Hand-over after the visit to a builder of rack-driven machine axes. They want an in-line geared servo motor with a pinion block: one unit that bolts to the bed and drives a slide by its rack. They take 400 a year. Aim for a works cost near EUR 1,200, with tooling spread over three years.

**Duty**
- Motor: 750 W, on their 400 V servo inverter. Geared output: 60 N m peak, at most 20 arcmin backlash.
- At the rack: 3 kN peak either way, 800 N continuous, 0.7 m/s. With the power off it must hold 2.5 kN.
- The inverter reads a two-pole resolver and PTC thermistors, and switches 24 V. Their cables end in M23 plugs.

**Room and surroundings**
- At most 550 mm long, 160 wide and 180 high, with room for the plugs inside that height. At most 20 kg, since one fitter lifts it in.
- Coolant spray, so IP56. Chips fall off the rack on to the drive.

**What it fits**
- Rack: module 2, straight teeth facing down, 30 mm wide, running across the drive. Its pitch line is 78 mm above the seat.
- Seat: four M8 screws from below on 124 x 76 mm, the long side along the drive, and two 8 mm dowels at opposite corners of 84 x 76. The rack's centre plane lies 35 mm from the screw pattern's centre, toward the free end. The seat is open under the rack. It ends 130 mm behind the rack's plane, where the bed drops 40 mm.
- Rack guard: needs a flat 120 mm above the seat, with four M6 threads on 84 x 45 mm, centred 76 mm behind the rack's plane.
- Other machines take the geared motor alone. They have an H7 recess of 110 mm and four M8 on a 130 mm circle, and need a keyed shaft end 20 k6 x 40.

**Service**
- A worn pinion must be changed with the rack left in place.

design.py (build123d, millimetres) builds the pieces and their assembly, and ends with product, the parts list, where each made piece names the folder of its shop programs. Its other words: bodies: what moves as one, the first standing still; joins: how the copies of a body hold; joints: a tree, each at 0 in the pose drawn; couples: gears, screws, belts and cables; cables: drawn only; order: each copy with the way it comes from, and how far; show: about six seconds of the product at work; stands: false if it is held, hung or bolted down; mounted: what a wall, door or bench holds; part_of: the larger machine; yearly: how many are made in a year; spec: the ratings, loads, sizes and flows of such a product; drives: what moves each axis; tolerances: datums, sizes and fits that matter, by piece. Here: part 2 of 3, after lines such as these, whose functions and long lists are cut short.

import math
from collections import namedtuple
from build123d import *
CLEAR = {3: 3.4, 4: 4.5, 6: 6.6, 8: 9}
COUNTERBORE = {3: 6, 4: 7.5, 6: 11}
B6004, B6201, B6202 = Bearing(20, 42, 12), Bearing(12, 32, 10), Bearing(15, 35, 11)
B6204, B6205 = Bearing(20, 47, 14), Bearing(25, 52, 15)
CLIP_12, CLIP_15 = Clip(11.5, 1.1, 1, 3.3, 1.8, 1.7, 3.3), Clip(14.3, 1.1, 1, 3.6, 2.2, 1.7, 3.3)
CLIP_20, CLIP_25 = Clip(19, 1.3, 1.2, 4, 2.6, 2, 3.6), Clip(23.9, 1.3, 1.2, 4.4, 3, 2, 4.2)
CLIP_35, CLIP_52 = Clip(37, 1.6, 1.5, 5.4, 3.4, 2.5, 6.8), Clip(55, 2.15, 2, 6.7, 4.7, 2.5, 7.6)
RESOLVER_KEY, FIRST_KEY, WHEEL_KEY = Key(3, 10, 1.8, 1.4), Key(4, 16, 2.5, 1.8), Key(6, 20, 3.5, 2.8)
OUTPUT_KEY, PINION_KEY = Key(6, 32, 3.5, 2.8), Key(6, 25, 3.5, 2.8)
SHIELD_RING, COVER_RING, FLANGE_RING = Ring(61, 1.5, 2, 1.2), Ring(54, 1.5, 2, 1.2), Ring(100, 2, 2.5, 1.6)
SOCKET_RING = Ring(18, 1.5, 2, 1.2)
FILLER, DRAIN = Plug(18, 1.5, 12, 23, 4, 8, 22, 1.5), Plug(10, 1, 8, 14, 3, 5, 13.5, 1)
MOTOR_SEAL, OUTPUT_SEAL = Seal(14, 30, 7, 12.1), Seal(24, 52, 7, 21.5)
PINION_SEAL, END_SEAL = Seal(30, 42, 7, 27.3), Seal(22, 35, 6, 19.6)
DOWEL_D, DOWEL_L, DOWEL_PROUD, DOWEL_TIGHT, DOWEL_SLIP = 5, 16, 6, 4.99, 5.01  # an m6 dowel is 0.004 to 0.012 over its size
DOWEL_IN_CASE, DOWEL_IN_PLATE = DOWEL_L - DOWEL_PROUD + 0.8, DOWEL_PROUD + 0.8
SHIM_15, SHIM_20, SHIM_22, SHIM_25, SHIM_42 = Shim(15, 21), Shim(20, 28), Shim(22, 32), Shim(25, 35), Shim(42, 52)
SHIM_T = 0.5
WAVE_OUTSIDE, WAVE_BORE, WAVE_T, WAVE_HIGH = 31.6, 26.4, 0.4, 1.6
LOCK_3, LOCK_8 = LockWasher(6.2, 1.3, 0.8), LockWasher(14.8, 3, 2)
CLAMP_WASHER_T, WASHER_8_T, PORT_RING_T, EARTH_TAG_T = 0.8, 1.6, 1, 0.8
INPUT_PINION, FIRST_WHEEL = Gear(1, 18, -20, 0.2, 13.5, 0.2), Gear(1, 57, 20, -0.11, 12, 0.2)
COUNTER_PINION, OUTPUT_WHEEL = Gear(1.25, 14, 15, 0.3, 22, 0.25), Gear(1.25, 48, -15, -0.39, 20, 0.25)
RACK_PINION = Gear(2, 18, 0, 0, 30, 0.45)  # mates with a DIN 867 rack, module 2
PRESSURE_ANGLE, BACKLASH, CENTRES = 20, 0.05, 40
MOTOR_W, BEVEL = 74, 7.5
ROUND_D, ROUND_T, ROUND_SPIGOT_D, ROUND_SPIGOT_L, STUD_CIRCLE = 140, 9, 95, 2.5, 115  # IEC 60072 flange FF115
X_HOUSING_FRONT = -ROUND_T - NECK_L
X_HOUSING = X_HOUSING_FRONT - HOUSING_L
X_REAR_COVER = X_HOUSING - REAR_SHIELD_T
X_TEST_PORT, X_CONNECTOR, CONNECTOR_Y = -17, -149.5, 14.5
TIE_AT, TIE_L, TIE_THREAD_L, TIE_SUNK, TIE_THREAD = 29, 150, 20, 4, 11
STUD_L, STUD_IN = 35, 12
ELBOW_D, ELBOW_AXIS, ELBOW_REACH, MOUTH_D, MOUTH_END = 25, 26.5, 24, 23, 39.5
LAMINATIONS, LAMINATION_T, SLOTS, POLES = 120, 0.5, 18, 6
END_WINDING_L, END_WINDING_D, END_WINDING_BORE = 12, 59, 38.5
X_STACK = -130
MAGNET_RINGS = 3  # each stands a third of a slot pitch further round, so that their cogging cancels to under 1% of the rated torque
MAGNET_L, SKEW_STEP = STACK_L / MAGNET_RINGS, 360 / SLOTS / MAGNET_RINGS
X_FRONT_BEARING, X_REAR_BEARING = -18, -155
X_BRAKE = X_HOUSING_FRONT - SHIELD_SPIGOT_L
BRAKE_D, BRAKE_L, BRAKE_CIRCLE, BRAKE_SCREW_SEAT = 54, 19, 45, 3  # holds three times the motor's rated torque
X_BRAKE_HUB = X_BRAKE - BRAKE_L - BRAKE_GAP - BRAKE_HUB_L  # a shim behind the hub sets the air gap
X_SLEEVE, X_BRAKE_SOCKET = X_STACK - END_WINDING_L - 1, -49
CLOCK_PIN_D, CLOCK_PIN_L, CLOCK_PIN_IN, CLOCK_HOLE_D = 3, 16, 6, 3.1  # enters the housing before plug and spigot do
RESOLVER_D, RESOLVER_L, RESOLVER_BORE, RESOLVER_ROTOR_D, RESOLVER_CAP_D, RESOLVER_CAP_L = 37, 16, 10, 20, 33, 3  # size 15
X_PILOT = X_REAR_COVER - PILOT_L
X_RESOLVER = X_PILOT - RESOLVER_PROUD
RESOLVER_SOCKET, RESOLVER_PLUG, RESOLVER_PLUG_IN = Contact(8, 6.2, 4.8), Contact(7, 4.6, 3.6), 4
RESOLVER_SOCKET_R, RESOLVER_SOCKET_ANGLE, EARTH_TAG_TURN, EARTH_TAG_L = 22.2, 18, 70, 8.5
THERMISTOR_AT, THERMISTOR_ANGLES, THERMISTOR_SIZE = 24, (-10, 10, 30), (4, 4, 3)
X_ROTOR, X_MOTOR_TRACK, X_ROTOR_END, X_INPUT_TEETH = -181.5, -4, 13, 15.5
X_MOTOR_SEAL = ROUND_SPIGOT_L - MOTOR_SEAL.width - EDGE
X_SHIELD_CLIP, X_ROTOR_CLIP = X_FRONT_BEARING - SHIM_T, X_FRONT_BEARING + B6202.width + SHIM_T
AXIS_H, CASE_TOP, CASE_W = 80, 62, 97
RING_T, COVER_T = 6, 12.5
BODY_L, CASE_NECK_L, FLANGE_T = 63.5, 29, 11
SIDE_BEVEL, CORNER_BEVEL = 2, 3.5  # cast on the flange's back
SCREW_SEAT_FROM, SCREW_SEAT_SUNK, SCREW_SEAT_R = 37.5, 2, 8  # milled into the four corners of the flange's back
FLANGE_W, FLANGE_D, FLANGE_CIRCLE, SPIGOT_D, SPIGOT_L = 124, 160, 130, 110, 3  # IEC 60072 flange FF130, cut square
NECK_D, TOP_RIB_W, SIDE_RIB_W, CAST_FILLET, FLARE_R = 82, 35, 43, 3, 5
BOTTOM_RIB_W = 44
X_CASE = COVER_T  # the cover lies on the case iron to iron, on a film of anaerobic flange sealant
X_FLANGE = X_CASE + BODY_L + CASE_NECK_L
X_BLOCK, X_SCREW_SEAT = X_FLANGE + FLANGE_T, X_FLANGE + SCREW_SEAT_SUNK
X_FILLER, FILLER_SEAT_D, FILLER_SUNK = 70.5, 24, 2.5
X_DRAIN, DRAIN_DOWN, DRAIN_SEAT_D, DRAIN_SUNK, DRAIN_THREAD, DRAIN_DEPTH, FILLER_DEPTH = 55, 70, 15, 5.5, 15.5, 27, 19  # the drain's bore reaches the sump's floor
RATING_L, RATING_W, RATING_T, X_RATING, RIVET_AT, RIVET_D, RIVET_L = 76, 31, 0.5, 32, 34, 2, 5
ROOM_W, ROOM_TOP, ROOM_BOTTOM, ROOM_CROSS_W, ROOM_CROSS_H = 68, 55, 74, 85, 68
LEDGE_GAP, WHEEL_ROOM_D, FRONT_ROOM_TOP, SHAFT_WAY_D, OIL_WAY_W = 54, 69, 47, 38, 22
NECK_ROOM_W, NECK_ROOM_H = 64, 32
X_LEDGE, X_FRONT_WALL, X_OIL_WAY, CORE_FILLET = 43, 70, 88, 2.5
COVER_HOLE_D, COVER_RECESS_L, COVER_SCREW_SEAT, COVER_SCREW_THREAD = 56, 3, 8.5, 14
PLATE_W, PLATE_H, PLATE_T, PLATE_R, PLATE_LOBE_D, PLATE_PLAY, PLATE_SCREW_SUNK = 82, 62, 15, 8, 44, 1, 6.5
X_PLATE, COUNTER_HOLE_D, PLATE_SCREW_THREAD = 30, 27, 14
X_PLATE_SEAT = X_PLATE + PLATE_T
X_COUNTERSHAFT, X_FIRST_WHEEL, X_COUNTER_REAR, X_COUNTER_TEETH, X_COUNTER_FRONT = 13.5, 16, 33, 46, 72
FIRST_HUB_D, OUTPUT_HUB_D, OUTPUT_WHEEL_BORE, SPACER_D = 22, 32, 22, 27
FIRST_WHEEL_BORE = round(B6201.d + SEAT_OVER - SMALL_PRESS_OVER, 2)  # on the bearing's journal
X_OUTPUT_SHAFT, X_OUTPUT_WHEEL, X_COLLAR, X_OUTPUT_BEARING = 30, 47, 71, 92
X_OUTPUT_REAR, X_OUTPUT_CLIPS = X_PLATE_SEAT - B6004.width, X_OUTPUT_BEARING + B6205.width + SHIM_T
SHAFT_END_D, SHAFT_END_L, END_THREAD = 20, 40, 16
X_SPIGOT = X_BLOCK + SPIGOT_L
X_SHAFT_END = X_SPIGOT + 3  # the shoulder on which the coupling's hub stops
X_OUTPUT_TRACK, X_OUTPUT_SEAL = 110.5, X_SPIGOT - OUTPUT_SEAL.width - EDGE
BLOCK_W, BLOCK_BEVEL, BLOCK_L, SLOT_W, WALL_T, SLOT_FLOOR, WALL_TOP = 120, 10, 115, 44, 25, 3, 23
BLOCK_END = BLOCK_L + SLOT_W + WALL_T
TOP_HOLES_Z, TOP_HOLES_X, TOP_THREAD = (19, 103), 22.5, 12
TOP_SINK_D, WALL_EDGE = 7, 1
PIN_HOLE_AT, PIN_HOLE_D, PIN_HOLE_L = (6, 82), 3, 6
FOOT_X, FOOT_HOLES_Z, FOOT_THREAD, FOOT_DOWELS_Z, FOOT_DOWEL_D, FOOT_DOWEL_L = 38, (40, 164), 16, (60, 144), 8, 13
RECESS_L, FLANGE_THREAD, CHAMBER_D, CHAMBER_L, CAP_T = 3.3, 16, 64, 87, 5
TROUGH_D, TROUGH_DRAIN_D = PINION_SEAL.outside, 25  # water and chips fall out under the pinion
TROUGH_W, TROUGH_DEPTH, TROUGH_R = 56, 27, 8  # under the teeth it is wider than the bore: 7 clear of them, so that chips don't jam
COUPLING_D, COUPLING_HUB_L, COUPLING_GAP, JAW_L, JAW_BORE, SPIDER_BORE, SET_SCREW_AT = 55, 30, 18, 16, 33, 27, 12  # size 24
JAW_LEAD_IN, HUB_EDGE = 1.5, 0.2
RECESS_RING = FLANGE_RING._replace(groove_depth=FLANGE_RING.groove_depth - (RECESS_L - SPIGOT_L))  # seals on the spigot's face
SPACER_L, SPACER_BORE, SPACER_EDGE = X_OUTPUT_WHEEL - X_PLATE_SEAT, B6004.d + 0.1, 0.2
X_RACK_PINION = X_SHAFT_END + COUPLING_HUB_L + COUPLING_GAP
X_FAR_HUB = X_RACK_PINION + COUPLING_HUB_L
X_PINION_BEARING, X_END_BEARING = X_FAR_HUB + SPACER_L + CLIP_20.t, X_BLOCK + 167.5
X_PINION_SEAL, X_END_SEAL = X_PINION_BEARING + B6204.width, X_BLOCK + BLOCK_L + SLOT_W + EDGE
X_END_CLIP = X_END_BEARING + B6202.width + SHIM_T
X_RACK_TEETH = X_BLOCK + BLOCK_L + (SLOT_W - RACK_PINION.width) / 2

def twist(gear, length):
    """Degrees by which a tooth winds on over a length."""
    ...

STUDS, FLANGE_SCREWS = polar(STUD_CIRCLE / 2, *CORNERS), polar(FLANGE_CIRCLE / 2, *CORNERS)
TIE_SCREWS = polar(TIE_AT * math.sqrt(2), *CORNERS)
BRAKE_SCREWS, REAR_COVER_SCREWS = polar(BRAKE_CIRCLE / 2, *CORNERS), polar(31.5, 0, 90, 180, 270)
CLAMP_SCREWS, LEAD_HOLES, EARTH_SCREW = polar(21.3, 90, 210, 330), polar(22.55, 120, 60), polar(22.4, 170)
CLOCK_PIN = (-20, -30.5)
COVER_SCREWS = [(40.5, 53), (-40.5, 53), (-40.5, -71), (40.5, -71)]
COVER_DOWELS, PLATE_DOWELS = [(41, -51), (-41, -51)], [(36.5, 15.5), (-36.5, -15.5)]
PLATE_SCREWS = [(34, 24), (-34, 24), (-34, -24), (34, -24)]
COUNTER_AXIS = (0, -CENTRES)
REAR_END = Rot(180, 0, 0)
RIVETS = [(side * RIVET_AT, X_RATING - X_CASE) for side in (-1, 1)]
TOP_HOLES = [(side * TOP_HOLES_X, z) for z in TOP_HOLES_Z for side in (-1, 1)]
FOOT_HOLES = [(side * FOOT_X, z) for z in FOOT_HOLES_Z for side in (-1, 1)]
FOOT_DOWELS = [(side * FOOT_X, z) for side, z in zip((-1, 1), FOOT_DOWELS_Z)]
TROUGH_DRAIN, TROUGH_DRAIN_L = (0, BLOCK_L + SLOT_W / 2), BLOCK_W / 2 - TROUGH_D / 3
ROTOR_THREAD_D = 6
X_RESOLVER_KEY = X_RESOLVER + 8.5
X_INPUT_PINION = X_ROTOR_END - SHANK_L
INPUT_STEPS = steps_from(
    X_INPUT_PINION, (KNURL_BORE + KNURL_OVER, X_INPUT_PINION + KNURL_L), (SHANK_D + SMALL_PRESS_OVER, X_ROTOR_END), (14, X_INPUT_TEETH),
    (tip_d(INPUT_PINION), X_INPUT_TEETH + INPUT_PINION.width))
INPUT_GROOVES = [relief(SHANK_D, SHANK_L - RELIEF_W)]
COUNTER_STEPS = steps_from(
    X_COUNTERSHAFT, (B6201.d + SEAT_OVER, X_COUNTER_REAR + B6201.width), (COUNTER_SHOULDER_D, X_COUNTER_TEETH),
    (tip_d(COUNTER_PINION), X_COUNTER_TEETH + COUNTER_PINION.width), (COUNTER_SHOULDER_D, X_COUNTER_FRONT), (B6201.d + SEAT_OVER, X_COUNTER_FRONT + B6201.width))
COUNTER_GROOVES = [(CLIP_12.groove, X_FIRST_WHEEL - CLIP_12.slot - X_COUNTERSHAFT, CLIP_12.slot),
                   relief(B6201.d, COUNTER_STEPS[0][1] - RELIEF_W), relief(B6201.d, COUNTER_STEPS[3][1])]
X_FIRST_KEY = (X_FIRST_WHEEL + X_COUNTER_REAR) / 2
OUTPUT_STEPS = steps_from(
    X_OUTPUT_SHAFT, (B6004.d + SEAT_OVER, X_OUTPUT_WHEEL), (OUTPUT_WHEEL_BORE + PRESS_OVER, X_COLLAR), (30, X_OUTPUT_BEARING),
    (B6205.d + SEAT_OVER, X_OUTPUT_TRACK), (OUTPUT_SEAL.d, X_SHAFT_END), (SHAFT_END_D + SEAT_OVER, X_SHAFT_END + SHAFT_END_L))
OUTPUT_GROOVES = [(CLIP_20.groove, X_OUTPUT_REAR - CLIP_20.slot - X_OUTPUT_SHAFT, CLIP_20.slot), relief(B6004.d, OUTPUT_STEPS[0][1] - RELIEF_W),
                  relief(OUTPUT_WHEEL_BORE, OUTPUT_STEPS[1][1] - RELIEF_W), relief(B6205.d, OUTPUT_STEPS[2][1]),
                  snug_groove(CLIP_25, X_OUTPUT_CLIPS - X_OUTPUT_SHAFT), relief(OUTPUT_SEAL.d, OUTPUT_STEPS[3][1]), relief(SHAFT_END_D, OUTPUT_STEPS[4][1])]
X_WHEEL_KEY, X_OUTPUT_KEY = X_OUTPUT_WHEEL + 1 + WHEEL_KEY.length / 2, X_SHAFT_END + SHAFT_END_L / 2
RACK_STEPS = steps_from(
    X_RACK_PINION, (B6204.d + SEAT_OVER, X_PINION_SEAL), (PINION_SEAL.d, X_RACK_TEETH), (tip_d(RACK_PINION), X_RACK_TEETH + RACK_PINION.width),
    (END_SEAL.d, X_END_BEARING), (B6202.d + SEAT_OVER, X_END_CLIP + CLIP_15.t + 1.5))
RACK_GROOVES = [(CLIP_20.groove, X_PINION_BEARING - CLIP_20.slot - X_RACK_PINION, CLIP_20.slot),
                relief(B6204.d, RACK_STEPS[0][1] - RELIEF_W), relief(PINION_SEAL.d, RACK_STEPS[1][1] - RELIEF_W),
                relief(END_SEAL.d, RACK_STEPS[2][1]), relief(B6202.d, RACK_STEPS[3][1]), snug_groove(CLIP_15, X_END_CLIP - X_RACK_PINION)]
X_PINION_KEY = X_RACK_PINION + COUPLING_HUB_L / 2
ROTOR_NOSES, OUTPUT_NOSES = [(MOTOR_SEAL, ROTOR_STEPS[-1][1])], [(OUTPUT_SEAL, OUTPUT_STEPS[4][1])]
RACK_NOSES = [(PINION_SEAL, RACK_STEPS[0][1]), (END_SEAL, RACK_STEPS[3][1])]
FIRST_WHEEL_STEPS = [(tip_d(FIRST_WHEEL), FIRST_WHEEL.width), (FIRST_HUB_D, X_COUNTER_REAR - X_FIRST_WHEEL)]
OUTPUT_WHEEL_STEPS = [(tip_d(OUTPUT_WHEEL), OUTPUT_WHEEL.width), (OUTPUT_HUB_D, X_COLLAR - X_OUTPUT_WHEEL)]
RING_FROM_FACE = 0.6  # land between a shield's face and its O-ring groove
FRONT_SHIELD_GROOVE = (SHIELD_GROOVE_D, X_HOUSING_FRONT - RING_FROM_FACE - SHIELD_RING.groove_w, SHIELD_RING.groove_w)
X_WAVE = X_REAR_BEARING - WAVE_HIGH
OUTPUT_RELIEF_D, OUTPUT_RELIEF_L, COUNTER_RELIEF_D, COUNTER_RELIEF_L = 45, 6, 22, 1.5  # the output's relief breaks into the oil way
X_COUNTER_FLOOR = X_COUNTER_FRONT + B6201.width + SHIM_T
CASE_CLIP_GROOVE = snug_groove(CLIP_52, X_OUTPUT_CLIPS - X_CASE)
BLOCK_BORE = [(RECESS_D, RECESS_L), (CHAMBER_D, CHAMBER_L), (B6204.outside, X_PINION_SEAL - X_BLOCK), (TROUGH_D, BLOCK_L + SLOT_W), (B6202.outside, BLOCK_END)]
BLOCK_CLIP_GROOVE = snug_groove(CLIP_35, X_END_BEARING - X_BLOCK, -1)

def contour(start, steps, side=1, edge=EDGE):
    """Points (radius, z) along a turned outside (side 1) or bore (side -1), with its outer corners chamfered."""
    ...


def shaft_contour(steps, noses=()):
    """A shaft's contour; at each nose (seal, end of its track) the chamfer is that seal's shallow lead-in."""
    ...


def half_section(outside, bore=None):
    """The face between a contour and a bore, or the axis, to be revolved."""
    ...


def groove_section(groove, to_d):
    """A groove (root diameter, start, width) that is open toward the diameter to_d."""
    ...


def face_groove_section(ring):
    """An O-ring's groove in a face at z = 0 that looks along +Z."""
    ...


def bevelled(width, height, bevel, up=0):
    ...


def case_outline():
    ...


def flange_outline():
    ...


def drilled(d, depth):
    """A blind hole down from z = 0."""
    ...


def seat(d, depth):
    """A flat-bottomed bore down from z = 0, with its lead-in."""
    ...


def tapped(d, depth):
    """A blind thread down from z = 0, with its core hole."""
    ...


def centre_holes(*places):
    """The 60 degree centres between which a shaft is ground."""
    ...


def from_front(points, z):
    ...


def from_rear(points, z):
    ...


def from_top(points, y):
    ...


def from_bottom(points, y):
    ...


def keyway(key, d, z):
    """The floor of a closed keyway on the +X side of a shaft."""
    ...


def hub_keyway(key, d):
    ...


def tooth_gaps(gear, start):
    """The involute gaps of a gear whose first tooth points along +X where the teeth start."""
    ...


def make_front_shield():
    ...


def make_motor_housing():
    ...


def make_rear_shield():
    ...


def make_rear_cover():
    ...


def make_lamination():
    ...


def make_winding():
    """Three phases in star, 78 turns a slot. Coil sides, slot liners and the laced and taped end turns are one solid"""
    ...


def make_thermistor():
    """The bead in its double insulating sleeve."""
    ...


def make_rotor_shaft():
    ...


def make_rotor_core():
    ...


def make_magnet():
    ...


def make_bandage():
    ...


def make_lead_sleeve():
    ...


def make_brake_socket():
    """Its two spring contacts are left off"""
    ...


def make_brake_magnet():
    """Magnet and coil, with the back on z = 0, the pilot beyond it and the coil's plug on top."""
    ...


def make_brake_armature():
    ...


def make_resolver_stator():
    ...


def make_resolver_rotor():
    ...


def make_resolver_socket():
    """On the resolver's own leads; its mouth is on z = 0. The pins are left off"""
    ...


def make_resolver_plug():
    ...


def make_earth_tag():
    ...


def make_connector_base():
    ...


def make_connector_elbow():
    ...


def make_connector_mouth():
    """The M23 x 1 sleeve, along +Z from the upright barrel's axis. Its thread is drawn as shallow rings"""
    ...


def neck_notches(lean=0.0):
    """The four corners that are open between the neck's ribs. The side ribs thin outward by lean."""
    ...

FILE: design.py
def rear_room():
    """The cored room beside the first stage; its thick corners take screws and dowels."""
    with BuildSketch() as room:
        with Locations((0, -ROOM_BOTTOM)):
            Rectangle(ROOM_W, ROOM_TOP + ROOM_BOTTOM, align=(Align.CENTER, Align.MIN))
        Rectangle(ROOM_CROSS_W, ROOM_CROSS_H)
        fillet(room.vertices(), CAST_FILLET + 1)
    return room.sketch


def front_room():
    """The cored room round the second stage, between the ledges of the bearing plate."""
    with BuildSketch() as room:
        with Locations((0, -ROOM_BOTTOM)):
            Rectangle(LEDGE_GAP, FRONT_ROOM_TOP + ROOM_BOTTOM, align=(Align.CENTER, Align.MIN))
        Circle(WHEEL_ROOM_D / 2)
        fillet(room.vertices(), CAST_FILLET + 1)
    return room.sketch


def oil_way():
    """Leads from the filler plug down to the front bearing, and hollows the neck between its side ribs."""
    with BuildSketch() as way:
        Rectangle(OIL_WAY_W, FRONT_ROOM_TOP, align=(Align.CENTER, Align.MIN))
        Rectangle(NECK_ROOM_W, NECK_ROOM_H)
        fillet(way.vertices(), CAST_FILLET)
    return way.sketch


def case_room(start, end):
    """All that the core leaves open, from start to end."""
    rooms = []
    for outline, station in ((rear_room(), X_LEDGE), (front_room(), X_FRONT_WALL), (oil_way(), X_OIL_WAY)):
        with BuildPart() as room:
            extrude(Plane.XY.offset(start) * outline, station - X_CASE - start)
            fillet(room.edges().group_by(Axis.Z)[-1], CORE_FILLET)
        rooms.append(room.part)
    with BuildPart() as room:
        with Locations((0, 0, start)):
            Cylinder(SHAFT_WAY_D / 2, end - start, align=(Align.CENTER, Align.CENTER, Align.MIN))
        for part in rooms:
            add(part)
    return room.part


def rib_foot(y, z):
    """The section of the fillet where the bottom rib, its underside at y, meets the body's face at z."""
    with BuildSketch(Plane.YZ) as foot:
        with Locations((y + 1, z - 1)):
            Rectangle(CAST_FILLET + 1, CAST_FILLET + 1, align=(Align.MAX, Align.MIN))
        with Locations((y - CAST_FILLET, z + CAST_FILLET)):
            Circle(CAST_FILLET, mode=Mode.SUBTRACT)
    return foot.sketch


def flange_bevels(back):
    """What the bevels take off the flange's back, at z = back: along both sides and round the corners."""
    def wedge(edge, bevel, over=5):
        return (edge - bevel - 1, back - 1), (edge + over, back - 1), (edge + over, back + bevel + over)

    with BuildPart() as bevels:
        with BuildSketch(Plane.XZ):
            Polygon(*wedge(FLANGE_W / 2, SIDE_BEVEL), align=None)
            mirror(about=Plane.YZ)
        extrude(amount=FLANGE_D / 2, both=True)
        with BuildSketch(Plane.XZ):
            Polygon(*wedge(FLANGE_D / 2, CORNER_BEVEL), align=None)
        revolve(axis=Axis.Z)
    return bevels.part


def plate_pocket():
    with BuildSketch() as pocket:
        RectangleRounded(PLATE_W + 2 * PLATE_PLAY, PLATE_H + 2 * PLATE_PLAY, PLATE_R + PLATE_PLAY)
    return pocket.sketch


def make_gear_case():
    flange, face, end = X_FLANGE - X_CASE, X_BLOCK - X_CASE, X_SPIGOT - X_CASE
    ledge, plate, wall, floor = X_LEDGE - CORE_FILLET - X_CASE, X_PLATE_SEAT - X_CASE, X_FRONT_WALL - X_CASE, X_COUNTER_FLOOR - X_CASE
    with BuildPart() as notches:
        extrude(Plane.XY.offset(BODY_L) * neck_notches(), CASE_NECK_L)
        fillet([e for e in notches.edges() if e.bounding_box().size.Z < 0.01 and max(abs(e.center().X), abs(e.center().Y)) < FLANGE_W / 2 + 10], CAST_FILLET)
    with BuildPart() as screw_seats:
        with BuildSketch(Plane.XZ.offset(SCREW_SEAT_FROM)):
            with Locations(*[(side * FLANGE_W / 2, X_SCREW_SEAT - X_CASE - SCREW_SEAT_R) for side in (-1, 1)]):
                SlotCenterToCenter(FLANGE_W - 2 * SCREW_SEAT_FROM, 2 * SCREW_SEAT_R)
        extrude(amount=FLANGE_W / 2)
        mirror(about=Plane.XZ)
    with BuildPart() as case:
        extrude(case_outline(), BODY_L)
        with BuildSketch(Plane.XZ) as plan:  # the side ribs flare into the flange
            with Locations((0, BODY_L)):
                Rectangle(CASE_W, CASE_NECK_L, align=(Align.CENTER, Align.MIN))
            with Locations((0, flange)):
                Rectangle(FLANGE_W - 8, 1, align=(Align.CENTER, Align.MIN))
            fillet([v for v in plan.vertices() if abs(v.Y - flange) < 0.01 and abs(v.X) < CASE_W / 2 + 1], FLARE_R)
        extrude(amount=CASE_TOP, both=True)
        extrude(rib_foot(-FLANGE_W / 2, BODY_L), BOTTOM_RIB_W / 2 + 2 * CAST_FILLET, both=True)
        add(notches.part, mode=Mode.SUBTRACT)
        with BuildSketch(Plane.XY.offset(flange)):
            Circle(FLANGE_D)
        extrude(amount=FLANGE_T, mode=Mode.SUBTRACT)
        extrude(Plane.XY.offset(flange) * flange_outline(), FLANGE_T)
        add(flange_bevels(flange), mode=Mode.SUBTRACT)
        revolve(half_section(contour(face - 1, [(SPIGOT_D, end)])), Axis.Z)
        add(screw_seats.part, mode=Mode.SUBTRACT)
        add(case_room(0, end), mode=Mode.SUBTRACT)
        # Seats
        extrude(Plane.XY.offset(ledge) * plate_pocket(), plate - ledge, mode=Mode.SUBTRACT)
        bearing = X_OUTPUT_BEARING - X_CASE
        with Locations((0, 0, end)):
            add(seat(B6205.outside, end - bearing), mode=Mode.SUBTRACT)
            Hole(OUTPUT_RELIEF_D / 2, end - bearing + OUTPUT_RELIEF_L)
        revolve(groove_section(CASE_CLIP_GROOVE, OUTPUT_RELIEF_D), Axis.Z, mode=Mode.SUBTRACT)
        with Locations(*from_rear([COUNTER_AXIS], wall)):
            add(seat(B6201.outside, floor - wall), mode=Mode.SUBTRACT)
            Hole(COUNTER_RELIEF_D / 2, floor - wall + COUNTER_RELIEF_L)
        # Holes
        with Locations(*from_front(FLANGE_SCREWS, face)):
            Hole(CLEAR[8] / 2, FLANGE_T + 1)
        with Locations(*from_rear(COVER_SCREWS, 0)):
            add(tapped(6, COVER_SCREW_THREAD), mode=Mode.SUBTRACT)
        with Locations(*from_rear(PLATE_SCREWS, plate)):
            add(tapped(6, PLATE_SCREW_THREAD), mode=Mode.SUBTRACT)
        with Locations(*from_rear(COVER_DOWELS, 0), *from_rear(PLATE_DOWELS, plate)):
            add(drilled(DOWEL_TIGHT, DOWEL_IN_CASE), mode=Mode.SUBTRACT)
        with Locations(*from_top([(0, X_FILLER - X_CASE)], CASE_TOP)):
            CounterBoreHole(FILLER.d / 2, FILLER_SEAT_D / 2, FILLER_SUNK, FILLER_DEPTH)
        with Locations(*from_top(RIVETS, CASE_TOP)):
            add(drilled(RIVET_D, RIVET_L + 1), mode=Mode.SUBTRACT)
        with Locations(Location((CASE_W / 2, -DRAIN_DOWN, X_DRAIN - X_CASE), (0, 90, 0))):
            CounterBoreHole((DRAIN.d - DRAIN.pitch) / 2, DRAIN_SEAT_D / 2, DRAIN_SUNK, DRAIN_DEPTH)
            Hole(DRAIN.d / 2, DRAIN_THREAD)
    return case.part


def cover_blend():
    """The cast fillet between the cover's ring and its plate."""
    with BuildPart() as blend:
        Cylinder(ROUND_D, RING_T, align=(Align.CENTER, Align.CENTER, Align.MIN))
        extrude(Plane.XY.offset(RING_T) * case_outline(), CAST_FILLET + 1)
        fillet(blend.faces().filter_by(Axis.Z).sort_by(Axis.Z)[1].inner_wires()[0].edges(), CAST_FILLET)
        revolve(half_section([(ROUND_D / 2, RING_T), (ROUND_D / 2 - CAST_FILLET / 2, RING_T + CAST_FILLET)]), Axis.Z, mode=Mode.INTERSECT)
    return blend.part


def make_case_cover():
    with BuildPart() as cover:
        extrude(Plane.XY.offset(RING_T) * case_outline(), COVER_T - RING_T)
        add(cover_blend())
        revolve(half_section([*contour(0, [(ROUND_D, RING_T)])[:2], (ROUND_D / 2, RING_T)]), Axis.Z)
        with Locations(*from_rear([(0, 0)], 0)):
            add(seat(ROUND_SPIGOT_D, COVER_RECESS_L), mode=Mode.SUBTRACT)
        Hole(COVER_HOLE_D / 2)
        with Locations(*STUDS):
            Hole(8 / 2)  # M8, through
        with Locations(*from_rear(COVER_SCREWS, 0)):
            CounterBoreHole(CLEAR[6] / 2, COUNTERBORE[6] / 2, COVER_SCREW_SEAT)
        with Locations(*COVER_DOWELS):  # through, so that they are reamed in one set-up with the recess; the motor's flange covers them
            Hole(DOWEL_SLIP / 2)
    return cover.part


def plate_outline():
    with BuildSketch() as outline:
        RectangleRounded(PLATE_W, PLATE_H, PLATE_R)
        with Locations((0, -CENTRES / 2)):
            SlotCenterToCenter(CENTRES, PLATE_LOBE_D, rotation=90)
        fillet([v for v in outline.vertices() if abs(v.Y + PLATE_H / 2) < 0.01 and abs(v.X) < PLATE_LOBE_D / 2 + 1], 6.5)
    return outline.sketch


def make_bearing_plate():
    with BuildPart() as plate:
        extrude(plate_outline(), PLATE_T)
        with Locations((0, 0, PLATE_T)):
            add(seat(B6004.outside, PLATE_T), mode=Mode.SUBTRACT)
        with Locations(*from_front([COUNTER_AXIS], PLATE_T)):
            add(seat(B6201.outside, X_PLATE_SEAT - X_COUNTER_REAR), mode=Mode.SUBTRACT)
            Hole(COUNTER_HOLE_D / 2)
        with Locations(*from_rear(PLATE_SCREWS, 0)):
            CounterBoreHole(CLEAR[6] / 2, COUNTERBORE[6] / 2, PLATE_SCREW_SUNK)
        with Locations(*from_front(PLATE_DOWELS, PLATE_T)):
            add(drilled(DOWEL_SLIP, DOWEL_IN_PLATE), mode=Mode.SUBTRACT)
    return plate.part


def make_input_pinion():
    """The knurl on the shank's tip is drawn plain"""
    with BuildPart() as pinion:
        revolve(half_section(contour(0, INPUT_STEPS)), Axis.Z)
        for groove in INPUT_GROOVES:
            revolve(groove_section(groove, 30), Axis.Z, mode=Mode.SUBTRACT)
        add(tooth_gaps(INPUT_PINION, X_INPUT_TEETH - X_INPUT_PINION), mode=Mode.SUBTRACT)
    return pinion.part


def make_countershaft():
    with BuildPart() as shaft:
        revolve(half_section(contour(0, COUNTER_STEPS)), Axis.Z)
        for groove in COUNTER_GROOVES:
            revolve(groove_section(groove, 30), Axis.Z, mode=Mode.SUBTRACT)
        add(centre_holes(REAR_END, Pos(Z=COUNTER_STEPS[-1][1])), mode=Mode.SUBTRACT)
        extrude(keyway(FIRST_KEY, B6201.d, X_FIRST_KEY - X_COUNTERSHAFT), FIRST_KEY.width, mode=Mode.SUBTRACT)
        add(tooth_gaps(COUNTER_PINION, X_COUNTER_TEETH - X_COUNTERSHAFT), mode=Mode.SUBTRACT)
    return shaft.part


def keyed_wheel(gear, steps, bore, key):
    length = steps[-1][1]
    with BuildPart() as wheel:
        revolve(half_section(contour(0, steps), contour(0, [(bore, length)], -1)), Axis.Z)
        extrude(hub_keyway(key, bore), length, mode=Mode.SUBTRACT)
        add(tooth_gaps(gear, 0), mode=Mode.SUBTRACT)
    return wheel.part


def make_first_wheel():
    return keyed_wheel(FIRST_WHEEL, FIRST_WHEEL_STEPS, FIRST_WHEEL_BORE, FIRST_KEY)


def make_output_wheel():
    return keyed_wheel(OUTPUT_WHEEL, OUTPUT_WHEEL_STEPS, OUTPUT_WHEEL_BORE, WHEEL_KEY)


def make_output_shaft():
    with BuildPart() as shaft:
        revolve(half_section(shaft_contour(OUTPUT_STEPS, OUTPUT_NOSES)), Axis.Z)
        for groove in OUTPUT_GROOVES:
            revolve(groove_section(groove, 40), Axis.Z, mode=Mode.SUBTRACT)
        add(centre_holes(REAR_END), mode=Mode.SUBTRACT)
        extrude(keyway(WHEEL_KEY, OUTPUT_WHEEL_BORE, X_WHEEL_KEY - X_OUTPUT_SHAFT), WHEEL_KEY.width, mode=Mode.SUBTRACT)
        extrude(keyway(OUTPUT_KEY, SHAFT_END_D, X_OUTPUT_KEY - X_OUTPUT_SHAFT), OUTPUT_KEY.width, mode=Mode.SUBTRACT)
        with Locations((0, 0, OUTPUT_STEPS[-1][1])):
            add(tapped(6, END_THREAD), mode=Mode.SUBTRACT)
    return shaft.part


def make_spacer():
    with BuildPart() as spacer:
        add(flat_ring(SPACER_BORE, SPACER_D, SPACER_L))
        chamfer(spacer.edges().group_by(Axis.Z)[-1], SPACER_EDGE)
    return spacer.part


def make_rating_plate():
    with BuildPart() as plate:
        with BuildSketch():
            RectangleRounded(RATING_W, RATING_L, 3)
            with Locations((0, RIVET_AT), (0, -RIVET_AT)):
                Circle(RIVET_D / 2 + 0.2, mode=Mode.SUBTRACT)
        extrude(amount=RATING_T)
    return plate.part


# ======== Block

def make_block():
    half = BLOCK_W / 2
    with BuildPart() as block:
        extrude(bevelled(BLOCK_W, BLOCK_W, BLOCK_BEVEL), BLOCK_END)
        with BuildSketch(Plane.ZY):  # the way of the rack, and the low end wall
            with Locations((BLOCK_L, SLOT_FLOOR)):
                Rectangle(SLOT_W, half, align=(Align.MIN, Align.MIN))
            with Locations((BLOCK_L, WALL_TOP)):
                Rectangle(SLOT_W + WALL_T, half, align=(Align.MIN, Align.MIN))
            with Locations((BLOCK_L + SLOT_W, WALL_TOP)):
                RegularPolygon(WALL_EDGE, 4)
        extrude(amount=half, both=True, mode=Mode.SUBTRACT)
        with BuildSketch(Plane.XZ.offset(-SLOT_FLOOR)):  # the trough, milled down through the slot
            with Locations(TROUGH_DRAIN):
                RectangleRounded(TROUGH_W, SLOT_W, TROUGH_R)
        extrude(amount=SLOT_FLOOR + TROUGH_DEPTH, mode=Mode.SUBTRACT)
        revolve(half_section(block_bore()), Axis.Z, mode=Mode.SUBTRACT)
        revolve(groove_section(BLOCK_CLIP_GROOVE, END_SEAL.d), Axis.Z, mode=Mode.SUBTRACT)
        revolve(Pos(Z=RECESS_L) * REAR_END * face_groove_section(RECESS_RING), Axis.Z, mode=Mode.SUBTRACT)
        with Locations(*from_rear(FLANGE_SCREWS, 0)):
            add(tapped(8, FLANGE_THREAD), mode=Mode.SUBTRACT)
        with Locations(*from_top(TOP_HOLES, half)):
            add(tapped(6, TOP_THREAD), mode=Mode.SUBTRACT)
            CounterSinkHole(6 / 2, TOP_SINK_D / 2, 1, 90)
        with Locations(*from_top([PIN_HOLE_AT], half)):
            add(drilled(PIN_HOLE_D, PIN_HOLE_L), mode=Mode.SUBTRACT)
        # The underside
        with Locations(*from_bottom(FOOT_HOLES, -half)):
            add(tapped(8, FOOT_THREAD), mode=Mode.SUBTRACT)
        with Locations(*from_bottom(FOOT_DOWELS, -half)):
            add(drilled(FOOT_DOWEL_D, FOOT_DOWEL_L), mode=Mode.SUBTRACT)
        with Locations(*from_bottom([TROUGH_DRAIN], -half)):
            Hole(TROUGH_DRAIN_D / 2, TROUGH_DRAIN_L)
    return block.part


def block_bore():
    """Chamfered at the recess, at the seats of the large bearing and its seal, and at the far end."""
    sharp, chamfered = contour(0, BLOCK_BORE, -1, 0), contour(0, BLOCK_BORE, -1)
    return [*chamfered[:2], *sharp[1:4], *chamfered[6:8], sharp[5], *chamfered[9:11], *sharp[7:-1], *chamfered[-2:]]


def make_rack_pinion():
    with BuildPart() as pinion:
        revolve(half_section(shaft_contour(RACK_STEPS, RACK_NOSES)), Axis.Z)
        for groove in RACK_GROOVES:
            revolve(groove_section(groove, 40), Axis.Z, mode=Mode.SUBTRACT)
        add(centre_holes(REAR_END, Pos(Z=RACK_STEPS[-1][1])), mode=Mode.SUBTRACT)
        extrude(keyway(PINION_KEY, B6204.d, X_PINION_KEY - X_RACK_PINION), PINION_KEY.width, mode=Mode.SUBTRACT)
        add(tooth_gaps(RACK_PINION, X_RACK_TEETH - X_RACK_PINION), mode=Mode.SUBTRACT)
    return pinion.part


def coupling_sectors(start, length, bore, count, first, lead_in=0):
    """Sectors of a sixteenth of a turn: the jaws, or the spider's arms between them."""
    with BuildPart() as sector:
        revolve(groove_section((bore, start, length), COUPLING_D - 1), Axis.Z, 360 / 16)
        if lead_in:
            chamfer(sector.edges().group_by(Axis.Z)[-1].filter_by(GeomType.LINE), lead_in)
    return [Rot(0, 0, first + k * 360 / count) * sector.part for k in range(count)]


def make_coupling_hub():
    with BuildPart() as hub:
        revolve(half_section(contour(0, [(COUPLING_D, COUPLING_HUB_L)], edge=0.4), contour(0, [(SHAFT_END_D, COUPLING_HUB_L)], -1, HUB_EDGE)), Axis.Z)
        add(coupling_sectors(COUPLING_HUB_L, JAW_L, JAW_BORE, 4, 360 / 32, JAW_LEAD_IN))
        extrude(hub_keyway(OUTPUT_KEY, SHAFT_END_D), COUPLING_HUB_L, mode=Mode.SUBTRACT)
        with Locations(Location((COUPLING_D / 2, 0, SET_SCREW_AT), (0, 90, 0))):
            Hole(5 / 2, (COUPLING_D - SHAFT_END_D) / 2)
    return hub.part


def make_coupling_spider():
    with BuildPart() as spider:
        revolve(groove_section((SPIDER_BORE, 0, COUPLING_GAP), JAW_BORE - 0.5), Axis.Z)
        add(coupling_sectors(COUPLING_GAP - JAW_L, 2 * JAW_L - COUPLING_GAP, JAW_BORE - 2, 8, -360 / 32))
    return spider.part


def make_closing_cap():
    r = B6202.outside / 2
    with BuildPart() as cap:
        revolve(half_section([(r - 0.5, 0), (r, 1), (r, CAP_T - 0.5), (r - 0.5, CAP_T), (0, CAP_T)], [(r - 2, 0), (r - 2, CAP_T - 2), (0, CAP_T - 2)]), Axis.Z)
    return cap.part


# ======== Standard parts

def flat_ring(bore, outside, t):
    with BuildPart() as ring:
        with BuildSketch():
            Circle(outside / 2)
            Circle(bore / 2, mode=Mode.SUBTRACT)
        extrude(amount=t)
    return ring.part


def shim_ring(shim):
    return flat_ring(shim.bore + 0.1, shim.outside - 0.1, SHIM_T)


def race_d(bearing):
    return bearing.d + 0.32 * (bearing.outside - bearing.d)


def ball_track(bearing, play=0.0):
    """The section of the ring of balls, to be revolved."""
    with BuildSketch(Plane.XZ) as track:
        with Locations(((bearing.d + bearing.outside) / 4, bearing.width / 2)):
            Circle(0.15 * (bearing.outside - bearing.d) + play)
    return track.sketch


def inner_ring(bearing):
    with BuildPart() as ring:
        revolve(half_section(contour(0, [(race_d(bearing), bearing.width)], edge=0), contour(0, [(bearing.d, bearing.width)], -1, 0.3)), Axis.Z)
        revolve(ball_track(bearing, 0.02), Axis.Z, mode=Mode.SUBTRACT)
    return ring.part


def outer_ring(bearing):
    """With the cage, a little inside its faces; the balls are drawn as one ring"""
    land = bearing.outside + bearing.d - race_d(bearing)
    inside = [(land, 0.5), (race_d(bearing) + 0.6, bearing.width - 0.5), (land, bearing.width)]
    with BuildPart() as ring:
        revolve(half_section(contour(0, [(bearing.outside, bearing.width)], edge=0.3), contour(0, inside, -1, 0)), Axis.Z)
        revolve(ball_track(bearing), Axis.Z)
    return ring.part


def shaft_seal(size):
    """Dry side on z = 0, the sprung lip toward the oil or water at +z."""
    r, h, w = size.d / 2, (size.outside - size.d) / 2, size.width
    case = [(0.93, 0), (1, 0.1), (1, 0.9), (0.93, 1), (0.76, 1), (0.72, 0.95), (0.72, 0.28)]
    lip = [(0.3, 0.28), (0.25, 0.42), (0.3, 0.56), (0.3, 0.76), (0.36, 0.8), (0.36, 0.88), (0.3, 0.95), (0.23, 0.95), (0, 0.72), (0.205, 0.28), (0.22, 0)]
    with BuildPart() as seal:
        with BuildSketch(Plane.XZ):
            with BuildLine():
                Polyline(*[(r + a * h, b * w) for a, b in case], *[(r + a * w, b * w) for a, b in lip], close=True)
            make_face()
            with Locations((r + 0.34 * w, 0.66 * w)):
                Circle(0.07 * w)  # the garter spring
        revolve(axis=Axis.Z)
    return seal.part


def o_ring(ring):
    with BuildPart() as torus:
        Torus((ring.bore + ring.cord) / 2, ring.cord / 2)
    return torus.part


def shaft_circlip(clip):
    inner, wide = clip.groove / 2, 2 * clip.hole
    across = (clip.gap + wide) / 2
    with BuildPart() as ring:
        with BuildSketch():
            with Locations((0, 0.2 * clip.back)):
                Circle(inner + 0.8 * clip.back)
            with Locations((-across, -0.6 * inner), (across, -0.6 * inner)):
                Rectangle(wide, inner + clip.lug, align=(Align.CENTER, Align.MAX))
            Circle(inner + clip.lug, mode=Mode.INTERSECT)
            Circle(inner, mode=Mode.SUBTRACT)
            Rectangle(clip.gap, inner + 2 * clip.lug, align=(Align.CENTER, Align.MAX), mode=Mode.SUBTRACT)
            down = math.sqrt((inner + clip.lug - clip.hole) ** 2 - across**2)
            with Locations((-across, -down), (across, -down)):
                Circle(clip.hole / 2, mode=Mode.SUBTRACT)
        extrude(amount=clip.t)
    return ring.part

def bore_circlip(clip):
    outer = clip.groove / 2
    reach, across = outer - clip.lug + clip.hole, clip.gap / 2 + clip.hole
    turn = math.asin(across / reach)
    with BuildPart() as ring:
        with BuildSketch():
            Circle(outer + clip.back)
            with Locations((0, -0.2 * clip.back)):
                Circle(outer - 0.8 * clip.back, mode=Mode.SUBTRACT)
            with Locations(Location((0, 0, 0), (0, 0, math.degrees(turn)))):
                with Locations((-clip.gap / 4, -outer)):
                    Rectangle(2 * clip.hole + clip.gap / 2, 2 * clip.lug)
            mirror(about=Plane.YZ)
            Circle(outer, mode=Mode.INTERSECT)
            Rectangle(clip.gap, 2 * outer, align=(Align.CENTER, Align.MAX), mode=Mode.SUBTRACT)
            with Locations(*[(side * across, -reach * math.cos(turn)) for side in (-1, 1)]):
                Circle(clip.hole / 2, mode=Mode.SUBTRACT)
        extrude(amount=clip.t)
    return ring.part


def parallel_key(key):
    with BuildPart() as bar:
        with BuildSketch():
            SlotOverall(key.length, key.width)
        extrude(amount=key.width)
        chamfer(bar.faces().sort_by(Axis.Z)[0].edges() + bar.faces().sort_by(Axis.Z)[-1].edges(), 0.05 * key.width)
    return bar.part


def hexagon(across, z):
    with BuildSketch(Plane.XY.offset(z)) as outline:
        RegularPolygon(across / 2, 6, major_radius=False)
    return outline.sketch


def cap_screw(d, length):
    head, socket = {3: (5.5, 2.5), 4: (7, 3), 6: (10, 5), 8: (13, 6)}[d]
    tip, edge = min(0.12 * d, 0.6), 0.05 * head
    with BuildPart() as screw:
        revolve(half_section([(d / 2 - tip, -length), (d / 2, tip - length), (d / 2, 0), (head / 2, 0), (head / 2, 0.9 * d), (head / 2 - edge, d)]), Axis.Z)
        extrude(hexagon(socket, d), -0.55 * d, mode=Mode.SUBTRACT)
    return screw.part


def button_screw(d, length):
    head, high, socket = {3: (5.7, 1.65, 2), 5: (9.5, 2.75, 3)}[d]
    with BuildPart() as screw:
        with BuildSketch(Plane.XZ):
            with BuildLine():
                Polyline((0.2 * head + 0.1 * d, high), (0, high), (0, -length), (0.38 * d, -length), (d / 2, 0.12 * d - length), (d / 2, 0), (head / 2, 0), (head / 2, 0.15 * high))
                RadiusArc((head / 2, 0.15 * high), (0.2 * head + 0.1 * d, high), -0.5 * head)
            make_face()
        revolve(axis=Axis.Z)
        extrude(hexagon(socket, high), -0.6 * high, mode=Mode.SUBTRACT)
    return screw.part


def threaded_rod(d, length, socket=0):
    """A stud, or a set screw if it has a socket."""
    with BuildPart() as rod:
        revolve(half_section(contour(-length, [(d, 0)], edge=0.6)), Axis.Z)
        if socket:
            extrude(hexagon(socket, 0), -socket, mode=Mode.SUBTRACT)
    return rod.part


def hex_nut(d, across, high):
    with BuildPart() as nut:
        extrude(hexagon(across, 0), high)
        revolve(half_section([(0.48 * across, 0), (0.59 * across, 0.8), (0.59 * across, high - 0.8), (0.48 * across, high)]), Axis.Z, mode=Mode.INTERSECT)
        Hole(d / 2)
    return nut.part


def make_flange_nut():
    """DIN 6923 M6. The teeth under the flange are left off"""
    with BuildPart() as nut:
        add(hex_nut(ROTOR_THREAD_D, 10, 6))
        revolve(half_section([(7.1, 0), (7.1, 1.1), (4.9, 2)]), Axis.Z)
        Hole(ROTOR_THREAD_D / 2)
    return nut.part


def screw_plug(plug):
    r, run_out, tip = plug.d / 2, 1.5 * plug.pitch, 0.7 * plug.pitch
    with BuildPart() as screw:
        revolve(half_section([(r - tip, -plug.length), (r, tip - plug.length), (r, -run_out), (r - 0.8 * plug.pitch, -run_out), (r - 0.8 * plug.pitch, 0),
                              (plug.collar / 2, 0), (plug.collar / 2, plug.collar_t)]), Axis.Z)
        fillet(screw.edges().group_by(Axis.Z)[-1], plug.collar_t / 2)
        extrude(hexagon(plug.socket, plug.collar_t), -0.95 * plug.socket, mode=Mode.SUBTRACT)
    return screw.part


def spring_washer(lock):
    with BuildPart() as washer:
        add(flat_ring(lock.outside - 2 * lock.section, lock.outside, lock.t))
        with Locations(Location((lock.outside / 2, 0, lock.t / 2), (30, 0, 0))):  # the slanting split
            Box(lock.outside / 2, lock.t / 4, 4 * lock.t, mode=Mode.SUBTRACT)
    return washer.part


def make_wave_washer():
    wave = (WAVE_HIGH - WAVE_T) / 2
    turns = [math.radians(10 * k) for k in range(36)]
    rims = [Edge.make_spline([(d / 2 * math.cos(a), d / 2 * math.sin(a), wave + wave * math.cos(3 * a)) for a in turns], periodic=True) for d in (WAVE_BORE, WAVE_OUTSIDE)]
    with BuildPart() as washer:
        extrude(Face.make_surface_from_curves(*rims), amount=WAVE_T, dir=(0, 0, 1))
    return washer.part


def make_dowel():
    with BuildPart() as dowel:
        revolve(half_section(contour(0, [(DOWEL_D, DOWEL_L)], edge=0.4)), Axis.Z)
    return dowel.part


def make_clocking_pin():
    with BuildPart() as pin:
        revolve(half_section(contour(0, [(CLOCK_PIN_D, CLOCK_PIN_L)], edge=0.4), contour(0, [(CLOCK_PIN_D - 1.2, CLOCK_PIN_L)], -1, 0)), Axis.Z)
        Box(CLOCK_PIN_D, 0.4, CLOCK_PIN_L, align=(Align.MIN, Align.CENTER, Align.MIN), mode=Mode.SUBTRACT)
    return pin.part


def make_grooved_pin():
    with BuildPart() as pin:
        with BuildSketch(Plane.XZ):
            with BuildLine():
                TangentArc((0, 1.2), (1.75, 0), tangent=(1, 0))
                Polyline((1.75, 0), (RIVET_D / 2, 0), (RIVET_D / 2, 0.6 - RIVET_L), (0.38 * RIVET_D, -RIVET_L), (0, -RIVET_L), (0, 1.2))
            make_face()
        revolve(axis=Axis.Z)
    return pin.part


# ======== Places

def along(x, at=(0, 0), turn=0):
    """At a station, with the piece's +Z toward the output."""
    return Location(Plane((x, at[0], AXIS_H + at[1]), x_dir=(0, 1, 0), z_dir=(1, 0, 0))) * Rot(0, 0, turn)


def against(x, at=(0, 0), turn=0):
    """At a station, with the piece's +Z toward the motor's rear."""
    return along(x, at, turn) * Rot(180, 0, 0)


def upright(x, y, height, turn=0):
    """Standing on a face that lies so high above the axis."""
    return Location((x, y, AXIS_H + height), (0, 0, turn))


def radial(x, radius, turn, at=(0, 0)):
    """On a shaft's keyed side, with the piece's +Z outward."""
    return along(x, at, turn) * Location((radius, 0, 0), (0, 90, 0))


def in_mesh(gear, start, turn, other, other_start, toward):
    """The turn of a gear that meshes with a given one, whose centre sees it in the direction toward."""
    phase = (turn + twist(gear, other_start - start) - toward) * gear.teeth
    return (toward + 180 + (180 - phase) / other.teeth) % (360 / other.teeth)


OUTPUT_TURN = -90  # keys and set screws point down
COUNTER_TURN = in_mesh(OUTPUT_WHEEL, X_OUTPUT_WHEEL, OUTPUT_TURN, COUNTER_PINION, X_COUNTER_TEETH, -90)
ROTOR_TURN = in_mesh(FIRST_WHEEL, X_FIRST_WHEEL, COUNTER_TURN, INPUT_PINION, X_INPUT_TEETH, 90)
MOTOR_TOP = MOTOR_W / 2
MAGNET_PLACES = [(X_STACK + ring * MAGNET_L, pole * 360 / POLES + ring * SKEW_STEP) for ring in range(MAGNET_RINGS) for pole in range(POLES)]
# The mouth of the resolver's socket, which lies on the pilot's face and looks toward the lead hole
RESOLVER_MOUTH = along(X_PILOT - RESOLVER_SOCKET.height / 2, turn=RESOLVER_SOCKET_ANGLE) * Location((RESOLVER_SOCKET_R, RESOLVER_SOCKET.length / 2, 0), (-90, 0, 0))
SET_SCREW_L = 10
SET_SCREW_TOP = SHAFT_END_D / 2 - OUTPUT_KEY.in_shaft + OUTPUT_KEY.width + SET_SCREW_L
SIDES = (-CONNECTOR_Y, CONNECTOR_Y)  # power, feedback

if __name__ == "__main__":
    lamination, magnet, thermistor, dowel, hub = make_lamination(), make_magnet(), make_thermistor(), make_dowel(), make_coupling_hub()
    base, elbow, mouth, socket_ring = make_connector_base(), make_connector_elbow(), make_connector_mouth(), o_ring(SOCKET_RING)
    inner_6201, outer_6201, inner_6202, outer_6202 = inner_ring(B6201), outer_ring(B6201), inner_ring(B6202), outer_ring(B6202)
    tie_screw, small_screw, short_screw, rear_screw = cap_screw(4, TIE_L), cap_screw(3, 8), cap_screw(3, 6), cap_screw(3, 10)
    connector_screw, cover_screw, plate_screw, flange_screw = button_screw(3, 6), cap_screw(6, 16), cap_screw(6, 20), cap_screw(8, 22)
    stud, nut, washer, clamp_washer = threaded_rod(8, STUD_L), hex_nut(8, 13, 6.8), flat_ring(8.4, 16, WASHER_8_T), flat_ring(3.2, 9, CLAMP_WASHER_T)
    lock_washer, rivet, set_screw, shield_ring, clip_20 = spring_washer(LOCK_8), make_grooved_pin(), threaded_rod(5, SET_SCREW_L, 2.5), o_ring(SHIELD_RING), shaft_circlip(CLIP_20)
    shim_15, shim_25, clip_15, clip_35 = shim_ring(SHIM_15), shim_ring(SHIM_25), shaft_circlip(CLIP_15), bore_circlip(CLIP_35)
    spacer, flange_ring = make_spacer(), o_ring(FLANGE_RING)
    mouths = [upright(X_CONNECTOR, y, MOTOR_TOP + ELBOW_AXIS) * Rot(0, 90, 0) for y in SIDES]
    drain = Location((X_DRAIN, CASE_W / 2 - DRAIN_SUNK, AXIS_H - DRAIN_DOWN), (-90, 0, 0))

    assembly = Compound(children=[
        along(X_CASE) * make_gear_case(),  # Gear case-1
        along(0) * make_case_cover(),  # Case cover-1
        *[against(COVER_SCREW_SEAT, at) * cover_screw for at in COVER_SCREWS],  # Cover screw
        *[along(X_CASE - DOWEL_PROUD, at) * dowel for at in COVER_DOWELS],  # Dowel
        *[along(X_PLATE_SEAT - DOWEL_PROUD, at) * dowel for at in PLATE_DOWELS],  # Dowel
        along(X_PLATE) * make_bearing_plate(),  # Bearing plate-1
        *[against(X_PLATE + PLATE_SCREW_SUNK, at) * plate_screw for at in PLATE_SCREWS],  # Plate screw
        upright(X_FILLER, 0, CASE_TOP - FILLER_SUNK) * flat_ring(FILLER.d + 0.2, FILLER.ring, FILLER.ring_t),  # Filler ring-1
        upright(X_FILLER, 0, CASE_TOP - FILLER_SUNK + FILLER.ring_t) * screw_plug(FILLER),  # Filler plug-1
        drain * flat_ring(DRAIN.d + 0.2, DRAIN.ring, DRAIN.ring_t),  # Drain ring-1
        drain * Pos(0, 0, DRAIN.ring_t) * screw_plug(DRAIN),  # Drain plug-1
        upright(X_RATING, 0, CASE_TOP) * make_rating_plate(),  # Rating plate-1
        *[upright(X_RATING, y, CASE_TOP + RATING_T) * rivet for y, _ in RIVETS],  # Grooved pin

        along(X_COUNTERSHAFT, COUNTER_AXIS, COUNTER_TURN) * make_countershaft(),  # Countershaft-1
        along(X_FIRST_WHEEL, COUNTER_AXIS, COUNTER_TURN) * make_first_wheel(),  # First wheel-1
        radial(X_FIRST_KEY, B6201.d / 2 - FIRST_KEY.in_shaft, COUNTER_TURN, COUNTER_AXIS) * parallel_key(FIRST_KEY),  # First wheel key-1
        against(X_FIRST_WHEEL, COUNTER_AXIS, COUNTER_TURN) * shaft_circlip(CLIP_12),  # Shaft circlip 12-1
        *[along(x, COUNTER_AXIS) * inner_6201 for x in (X_COUNTER_REAR, X_COUNTER_FRONT)],  # Bearing 6201 inner
        *[along(x, COUNTER_AXIS) * outer_6201 for x in (X_COUNTER_REAR, X_COUNTER_FRONT)],  # Bearing 6201 outer
        against(X_COUNTER_FLOOR, COUNTER_AXIS) * shim_ring(SHIM_22),  # Shim 22-1

        along(X_OUTPUT_SHAFT, turn=OUTPUT_TURN) * make_output_shaft(),  # Output shaft-1
        along(X_OUTPUT_WHEEL, turn=OUTPUT_TURN) * make_output_wheel(),  # Output wheel-1
        radial(X_WHEEL_KEY, OUTPUT_WHEEL_BORE / 2 - WHEEL_KEY.in_shaft, OUTPUT_TURN) * parallel_key(WHEEL_KEY),  # Output wheel key-1
        along(X_PLATE_SEAT) * spacer,  # Spacer-1
        along(X_OUTPUT_REAR) * inner_ring(B6004),  # Bearing 6004 inner-1
        along(X_OUTPUT_REAR) * outer_ring(B6004),  # Bearing 6004 outer-1
        against(X_OUTPUT_REAR) * clip_20,  # Shaft circlip 20-1
        along(X_OUTPUT_BEARING) * inner_ring(B6205),  # Bearing 6205 inner-1
        along(X_OUTPUT_BEARING) * outer_ring(B6205),  # Bearing 6205 outer-1
        against(X_OUTPUT_CLIPS) * shim_25,  # Shim 25-1
        against(X_OUTPUT_CLIPS) * shim_ring(SHIM_42),  # Shim 42-1
        along(X_OUTPUT_CLIPS) * shaft_circlip(CLIP_25),  # Shaft circlip 25-1
        along(X_OUTPUT_CLIPS) * bore_circlip(CLIP_52),  # Bore circlip 52-1
        against(X_OUTPUT_SEAL + OUTPUT_SEAL.width) * shaft_seal(OUTPUT_SEAL),  # Output seal-1
        radial(X_OUTPUT_KEY, SHAFT_END_D / 2 - OUTPUT_KEY.in_shaft, OUTPUT_TURN) * parallel_key(OUTPUT_KEY),  # Output key-1

        along(X_BLOCK) * make_block(),  # Block-1
        *[against(X_SCREW_SEAT, at) * lock_washer for at in FLANGE_SCREWS],  # Lock washer
        *[against(X_SCREW_SEAT - LOCK_8.t, at) * flange_screw for at in FLANGE_SCREWS],  # Flange screw
        along(X_SHAFT_END, turn=OUTPUT_TURN) * hub,  # Coupling hub-1
        along(X_SHAFT_END + COUPLING_HUB_L, turn=OUTPUT_TURN) * make_coupling_spider(),  # Coupling spider-1
        against(X_FAR_HUB, turn=OUTPUT_TURN) * hub,  # Coupling hub-2
        *[radial(x, SET_SCREW_TOP, OUTPUT_TURN) * set_screw for x in (X_SHAFT_END + SET_SCREW_AT, X_FAR_HUB - SET_SCREW_AT)],  # Set screw
        along(X_RACK_PINION, turn=OUTPUT_TURN) * make_rack_pinion(),  # Rack pinion-1
        radial(X_PINION_KEY, B6204.d / 2 - PINION_KEY.in_shaft, OUTPUT_TURN) * parallel_key(PINION_KEY),  # Pinion key-1
        along(X_PINION_BEARING) * inner_ring(B6204),  # Bearing 6204 inner-1
        along(X_PINION_BEARING) * outer_ring(B6204),  # Bearing 6204 outer-1
        against(X_PINION_BEARING) * clip_20,  # Shaft circlip 20-2
        along(X_FAR_HUB) * spacer,  # Spacer-2
        along(X_PINION_SEAL) * shaft_seal(PINION_SEAL),  # Pinion seal-1
        against(X_END_SEAL + END_SEAL.width) * shaft_seal(END_SEAL),  # End seal-1
        against(X_END_BEARING) * clip_35,  # Bore circlip 35-1
        along(X_END_BEARING) * inner_6202,  # Bearing 6202 inner-1
        along(X_END_BEARING) * outer_6202,  # Bearing 6202 outer-1
        against(X_END_CLIP) * shim_15,  # Shim 15-1
        along(X_END_CLIP) * clip_15,  # Shaft circlip 15-1
        along(X_SPIGOT + FLANGE_RING.groove_depth / 2) * flange_ring,  # Flange O-ring-1
        along(X_BLOCK + BLOCK_END - CAP_T) * make_closing_cap(),  # Closing cap-1

        along(0) * make_front_shield(),  # Front shield-1
        along(-FLANGE_RING.groove_depth / 2) * flange_ring,  # Flange O-ring-2
        *[against(STUD_IN - STUD_L, at) * stud for at in STUDS],  # Stud
        *[against(-ROUND_T, at) * washer for at in STUDS],  # Stud washer
        *[against(-ROUND_T - WASHER_8_T, at, 15) * nut for at in STUDS],  # Stud nut
        upright(X_TEST_PORT, 0, MOTOR_TOP) * flat_ring(5.2, 9, PORT_RING_T),  # Test port ring-1
        upright(X_TEST_PORT, 0, MOTOR_TOP + PORT_RING_T) * button_screw(5, 6),  # Test port screw-1
        along(X_MOTOR_SEAL) * shaft_seal(MOTOR_SEAL),  # Motor seal-1
        along(X_FRONT_BEARING) * inner_6202,  # Bearing 6202 inner-2
        along(X_FRONT_BEARING) * outer_6202,  # Bearing 6202 outer-2
        along(X_SHIELD_CLIP) * shim_25,  # Shim 25-2
        against(X_SHIELD_CLIP) * clip_35,  # Bore circlip 35-2
        against(X_ROTOR_CLIP) * shim_15,  # Shim 15-2
        along(X_ROTOR_CLIP) * clip_15,  # Shaft circlip 15-2
        against(X_HOUSING_FRONT + CLOCK_PIN_IN, CLOCK_PIN) * make_clocking_pin(),  # Clocking pin-1
        along(X_BRAKE) * make_brake_magnet(),  # Brake magnet-1
        *[against(X_BRAKE - BRAKE_SCREW_SEAT, at) * small_screw for at in BRAKE_SCREWS],  # Brake screw
        along(X_BRAKE_HUB) * make_brake_armature(),  # Brake armature-1
        against(X_BRAKE_HUB) * shim_ring(SHIM_20),  # Shim 20-1

        along(X_ROTOR, turn=ROTOR_TURN) * make_rotor_shaft(),  # Rotor shaft-1
        along(X_INPUT_PINION, turn=ROTOR_TURN) * make_input_pinion(),  # Input pinion-1
        along(X_STACK) * make_rotor_core(),  # Rotor core-1
        *[along(x, turn=turn) * magnet for x, turn in MAGNET_PLACES],  # Magnet
        along(X_STACK) * make_bandage(),  # Bandage-1
        along(X_REAR_BEARING) * inner_6201,  # Bearing 6201 inner-3
        along(X_REAR_BEARING) * outer_6201,  # Bearing 6201 outer-3

        along(X_HOUSING) * make_motor_housing(),  # Motor housing-1
        *[along(X_STACK + k * LAMINATION_T) * lamination for k in range(LAMINATIONS)],  # Lamination
        along(X_STACK) * make_winding(),  # Winding-1
        *[along(X_STACK - END_WINDING_L, turn=a) * Pos(THERMISTOR_AT, 0, 0) * thermistor for a in THERMISTOR_ANGLES],  # Thermistor
        along(X_SLEEVE) * make_lead_sleeve(),  # Lead sleeve-1
        along(X_BRAKE_SOCKET) * make_brake_socket(),  # Brake socket-1
        along(FRONT_SHIELD_GROOVE[1] + SHIELD_RING.groove_w / 2) * shield_ring,  # Shield O-ring-1
        along(X_HOUSING + RING_FROM_FACE + SHIELD_RING.groove_w / 2) * shield_ring,  # Shield O-ring-2
        along(X_HOUSING) * make_rear_shield(),  # Rear shield-1
        along(X_WAVE) * make_wave_washer(),  # Wave washer-1
        against(X_PILOT, EARTH_SCREW[0], EARTH_TAG_TURN) * make_earth_tag(),  # Earth tag-1
        against(X_PILOT - EARTH_TAG_T, EARTH_SCREW[0]) * spring_washer(LOCK_3),  # Earth lock washer-1
        against(X_PILOT - EARTH_TAG_T - LOCK_3.t, EARTH_SCREW[0]) * short_screw,  # Earth screw-1
        RESOLVER_MOUTH * make_resolver_socket(),  # Resolver socket-1
        RESOLVER_MOUTH * Pos(Z=-RESOLVER_PLUG_IN) * make_resolver_plug(),  # Resolver plug-1
        *[against(X_REAR_COVER + TIE_SUNK, at) * tie_screw for at in TIE_SCREWS],  # Tie screw
        along(X_RESOLVER) * make_resolver_stator(),  # Resolver stator-1
        along(X_RESOLVER, turn=ROTOR_TURN) * make_resolver_rotor(),  # Resolver rotor-1
        radial(X_RESOLVER_KEY, RESOLVER_BORE / 2 - RESOLVER_KEY.in_shaft, ROTOR_TURN) * parallel_key(RESOLVER_KEY),  # Resolver key-1
        against(X_RESOLVER) * make_flange_nut(),  # Resolver nut-1
        *[against(X_RESOLVER, at) * clamp_washer for at in CLAMP_SCREWS],  # Clamp washer
        *[against(X_RESOLVER - CLAMP_WASHER_T, at) * short_screw for at in CLAMP_SCREWS],  # Clamp screw
        along(X_REAR_COVER) * make_rear_cover(),  # Rear cover-1
        along(X_REAR_COVER + COVER_RING.groove_depth / 2) * o_ring(COVER_RING),  # Cover O-ring-1
